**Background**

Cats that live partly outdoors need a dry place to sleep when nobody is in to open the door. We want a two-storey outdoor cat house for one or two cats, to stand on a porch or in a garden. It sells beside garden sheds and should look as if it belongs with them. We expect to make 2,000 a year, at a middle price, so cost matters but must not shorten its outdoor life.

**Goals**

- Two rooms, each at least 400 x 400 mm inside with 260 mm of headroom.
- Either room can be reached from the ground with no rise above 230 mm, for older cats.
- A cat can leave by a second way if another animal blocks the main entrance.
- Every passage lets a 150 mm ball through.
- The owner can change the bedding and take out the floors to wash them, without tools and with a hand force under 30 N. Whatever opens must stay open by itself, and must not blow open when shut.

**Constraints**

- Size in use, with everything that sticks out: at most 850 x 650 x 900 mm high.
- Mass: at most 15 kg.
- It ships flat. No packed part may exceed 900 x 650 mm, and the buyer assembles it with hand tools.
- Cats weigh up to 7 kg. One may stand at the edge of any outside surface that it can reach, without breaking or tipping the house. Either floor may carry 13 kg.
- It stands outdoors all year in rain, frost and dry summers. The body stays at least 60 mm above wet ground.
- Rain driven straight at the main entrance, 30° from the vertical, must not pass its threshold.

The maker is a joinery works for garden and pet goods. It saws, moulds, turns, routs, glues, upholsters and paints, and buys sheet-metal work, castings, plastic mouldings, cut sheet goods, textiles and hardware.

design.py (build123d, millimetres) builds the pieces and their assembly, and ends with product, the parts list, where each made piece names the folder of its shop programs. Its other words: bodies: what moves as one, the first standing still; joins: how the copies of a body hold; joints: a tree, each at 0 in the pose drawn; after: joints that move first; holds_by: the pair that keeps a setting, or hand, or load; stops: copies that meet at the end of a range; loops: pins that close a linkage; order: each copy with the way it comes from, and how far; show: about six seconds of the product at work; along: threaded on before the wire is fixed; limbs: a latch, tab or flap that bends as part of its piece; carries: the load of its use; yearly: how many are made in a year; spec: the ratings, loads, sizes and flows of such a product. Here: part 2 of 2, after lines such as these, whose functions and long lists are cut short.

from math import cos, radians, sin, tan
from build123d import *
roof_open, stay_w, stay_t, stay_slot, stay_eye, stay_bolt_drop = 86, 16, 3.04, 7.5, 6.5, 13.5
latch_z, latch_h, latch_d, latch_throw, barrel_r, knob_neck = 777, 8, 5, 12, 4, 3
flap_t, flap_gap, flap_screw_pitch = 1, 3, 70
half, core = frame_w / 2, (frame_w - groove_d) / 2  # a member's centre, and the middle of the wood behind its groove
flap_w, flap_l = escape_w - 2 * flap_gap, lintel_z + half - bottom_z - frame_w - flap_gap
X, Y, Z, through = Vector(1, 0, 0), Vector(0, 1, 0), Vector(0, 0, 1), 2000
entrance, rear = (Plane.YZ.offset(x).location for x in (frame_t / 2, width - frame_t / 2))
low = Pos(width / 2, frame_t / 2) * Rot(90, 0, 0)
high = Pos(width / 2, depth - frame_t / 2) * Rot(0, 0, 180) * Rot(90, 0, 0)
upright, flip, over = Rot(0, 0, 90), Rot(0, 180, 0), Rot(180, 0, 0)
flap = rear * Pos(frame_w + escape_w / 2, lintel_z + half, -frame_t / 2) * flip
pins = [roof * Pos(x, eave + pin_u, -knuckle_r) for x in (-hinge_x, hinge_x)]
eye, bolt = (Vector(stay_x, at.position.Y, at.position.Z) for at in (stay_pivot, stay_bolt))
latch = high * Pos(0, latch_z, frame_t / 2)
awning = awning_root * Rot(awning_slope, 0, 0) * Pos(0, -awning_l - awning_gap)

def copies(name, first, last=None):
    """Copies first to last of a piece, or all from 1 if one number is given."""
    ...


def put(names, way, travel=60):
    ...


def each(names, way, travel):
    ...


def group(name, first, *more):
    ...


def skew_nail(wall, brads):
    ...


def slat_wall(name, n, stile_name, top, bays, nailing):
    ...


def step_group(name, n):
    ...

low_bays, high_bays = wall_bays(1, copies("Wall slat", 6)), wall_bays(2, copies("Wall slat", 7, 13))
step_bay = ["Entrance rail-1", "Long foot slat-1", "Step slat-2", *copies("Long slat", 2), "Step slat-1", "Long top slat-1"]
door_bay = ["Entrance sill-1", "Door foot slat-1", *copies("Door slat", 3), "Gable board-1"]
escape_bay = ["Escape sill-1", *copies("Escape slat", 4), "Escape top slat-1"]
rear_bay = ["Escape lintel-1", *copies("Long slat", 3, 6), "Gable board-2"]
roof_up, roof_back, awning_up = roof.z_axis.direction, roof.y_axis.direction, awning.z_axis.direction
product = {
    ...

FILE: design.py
    "joins": [
        ["Roof felt-1", "Roof deck-1", "glue"], ["Awning felt-1", "Awning deck-1", "glue"],  # bitumen adhesive
        *[[f"{board} tread-{(n + 1) // 2}", f"Tread batten-{n}", "glue"] for n in range(1, 5) for board in ("Inner", "Middle", "Nose")],  # waterproof, before painting
        *[[bay[1], bay[0], "rests"] for bay in (*low_bays, *high_bays, step_bay, door_bay, escape_bay, rear_bay)],
        *[[f, f"Ledge-{n}", "rests"] for f in ("Lower floor-1", "Notched floor-1") for n in (1, 3)],
        *[["Upper floor-1", f"Ledge-{n}", "rests"] for n in (2, 4)],
        *[[c, f"{p} post-1", "press"] for c, p in zip(copies("Foot cap", 4), ("Entrance short", "Entrance long", "Rear short", "Rear long"))]],

    "joints": [
        {"name": "roof", "type": "hinge", "on": "house", "moves": "roof", "at": pins[0].position, "axis": X, "range": [0, roof_open],
         "after": {"latch": latch_throw}, "holds_by": ["Roof stay-1", "Stay sleeve-1"]},
        {"name": "stay", "type": "hinge", "on": "roof", "moves": "stay", "at": eye, "axis": X},
        {"name": "latch", "type": "slide", "on": "house", "moves": "latch", "at": (latch * Pos(0, 0, latch_h)).position, "axis": X, "range": [0, latch_throw]}],
    "loops": [{"between": ["stay", "house"], "type": "slot", "at": bolt, "axis": X, "along": (bolt - eye).normalized()}],
    "stops": [{"joint": "roof", "at": 0, "between": ["Roof deck-1", "Gable rail-1"]},
              {"joint": "roof", "at": roof_open, "between": ["Roof stay-1", "Stay sleeve-1"]},
              *[{"joint": "latch", "at": at, "between": ["Roof bolt-1", "Bolt case-1"]} for at in (0, latch_throw)]],
    "limbs": [{"name": "flap", "of": "Flap-1", "box": [[-flap_w, -2 * flap_l, -flap_t], [flap_w, -half - flap_gap, 2 * flap_t]],
               "at": (flap * Pos(0, -half - flap_gap, flap_t / 2)).position, "axis": Y, "range": [-90, 90]}],  # it curves along its length
    "order": [
        group("door frame", "Entrance sill-1", put("Entrance jamb-1", Z), put("Jamb screw-1", -Z), put("Door head-1", -Y), put("Head screw-2", Y)),
        group("entrance wall", "Entrance long post-1",
              *each([*step_bay, "@door frame"], -Y, 500), *each([*door_bay[1:], "Gable rail-1"], Z, 400),
              put("Entrance short post-1", -Y), put([*copies("Frame screw", 3), "Head screw-1"], -Y), put(copies("Frame screw", 4, 6), Y),
              *skew_nail(entrance * flip, copies("Post brad", 18)),
              put([*copies("Backing batten", 2), "Middle batten-1"], X), put(copies("Lap screw", 6), X)),
        group("rear wall", "Rear long post-1", put("Escape sill-1", -Y), put("Escape jamb-1", Z), put("Jamb screw-2", -Z),
              *each([*escape_bay[1:], "Escape lintel-1", "Jamb screw-3", *rear_bay[1:], "Stay rail-1"], Z, 720),
              put("Rear short post-1", -Y), put(copies("Frame screw", 7, 9), -Y), put(copies("Frame screw", 10, 12), Y),
              *skew_nail(rear, copies("Post brad", 19, 34)),
              *each(["Flap-1", "Flap strip-1", copies("Flap screw", 3)], -X, 60)),
        slat_wall("low", 1, "Low stile", "Hinge rail-1", low_bays, skew_nail(low, copies("Stile brad", 16))),
        slat_wall("high", 2, "High stile", "Top rail-1", high_bays, skew_nail(high, copies("Stile brad", 17, 34))),
        step_group("upper step", 1), step_group("lower step", 2),
        group("awning", "Awning deck-1", put(copies("Awning bracket", 2), -Z), put(copies("Awning deck screw", 4), awning_up),
              put("Awning felt-1", -awning.y_axis.direction, 180),  # both felts are laid on and folded under
              put(copies("Awning staple", 3), -awning_up), *each(["Awning trim-1", copies("Brad", 3)], -Y, 60), *each(["Awning trim-2", copies("Brad", 4, 6)], Y, 60)),
        group("lid", "Roof deck-1", put(["Stay batten-1", "Roof batten-1"], -roof_up), put(copies("Batten screw", 6), roof_up),
              *each(["Pivot washer-1", "Pivot spacer-1", "Roof stay-1", "Pivot washer-2", "Pivot screw-1"], X, 100),
              put("Roof felt-1", -roof_back, 600), put(copies("Roof staple", 5), -roof_up),
              put("Side trim-1", -X), put("Side trim-2", X), put("Back trim-1", roof_back),
              put(copies("Trim screw", 3), -X), put(copies("Trim screw", 4, 6), X), put(copies("Trim screw", 7, 9), roof_back),
              put(copies("Wall leaf", 2) + copies("Roof leaf", 2), -roof_up), put([*copies("Roof leaf screw", 6), "Screw eye-1"], -roof_up)),
        group("entrance side", "@entrance wall", *each(["@upper step", "@lower step", "@awning"], -X, 60), put(copies("Step screw", 8) + copies("Awning screw", 4), X)),
        # Lower floor and stay are fitted through the open entrance side, which then goes in under the roof's trim.
        {"put": ["@rear wall"]}, put("@low wall", -X), put("@high wall", -X), put(copies("Corner screw", 5, 8), X),
        *each(["Lower floor-1", "Notched floor-1"], -X, 500), put("Upper floor-1", Z, 400),
        put("@lid", Z, 100), put(copies("Wall leaf screw", 6), -Y),
        put("Stay spacer-1", -Z), *[{"put": [name], "path": [-50 * X, -40 * Z, -500 * X]} for name in ("Stay sleeve-1", "Stay washer-1", "Stay bolt-1")],
        {"put": ["Stay washer-2"], "path": [13 * X, -30 * Z, 40 * X]}, put("Stay nut-1", X),
        {"put": ["@entrance side"], "path": [-10 * Z, -60 * X]}, put(copies("Corner screw", 4), -X), put(copies("Foot cap", 4), -Z),
        {"put": ["Bolt case-1", "Roof bolt-1"], "path": [20 * X, -60 * Z]}, put(copies("Case screw", 2), Y),
        put(copies("Anchor angle", 2), -Y), put(copies("Anchor screw", 4), -Y),
        put(copies("Anchor angle", 3, 4), Y), put(copies("Anchor screw", 5, 8), Y)],
    "show": [{"move": {"latch": latch_throw}, "seconds": 0.5}, {"move": {"roof": roof_open}, "seconds": 2},
             {"move": {"flap": -70}, "seconds": 1}, {"move": {"flap": 0}, "seconds": 1},
             {"move": {"roof": 0}, "seconds": 1.5}, {"move": {"latch": 0}, "seconds": 0.5}],
    "carries": [{"on": ["Upper floor-1"], "newtons": 150}, {"on": ["Lower floor-1", "Notched floor-1"], "newtons": 150},
                *[{"on": [copy], "newtons": 80} for copy in ("Nose tread-1", "Nose tread-2", "Awning felt-1")]],
    "spec": {"size": [740, 580, 810], "grams": 13700},
}
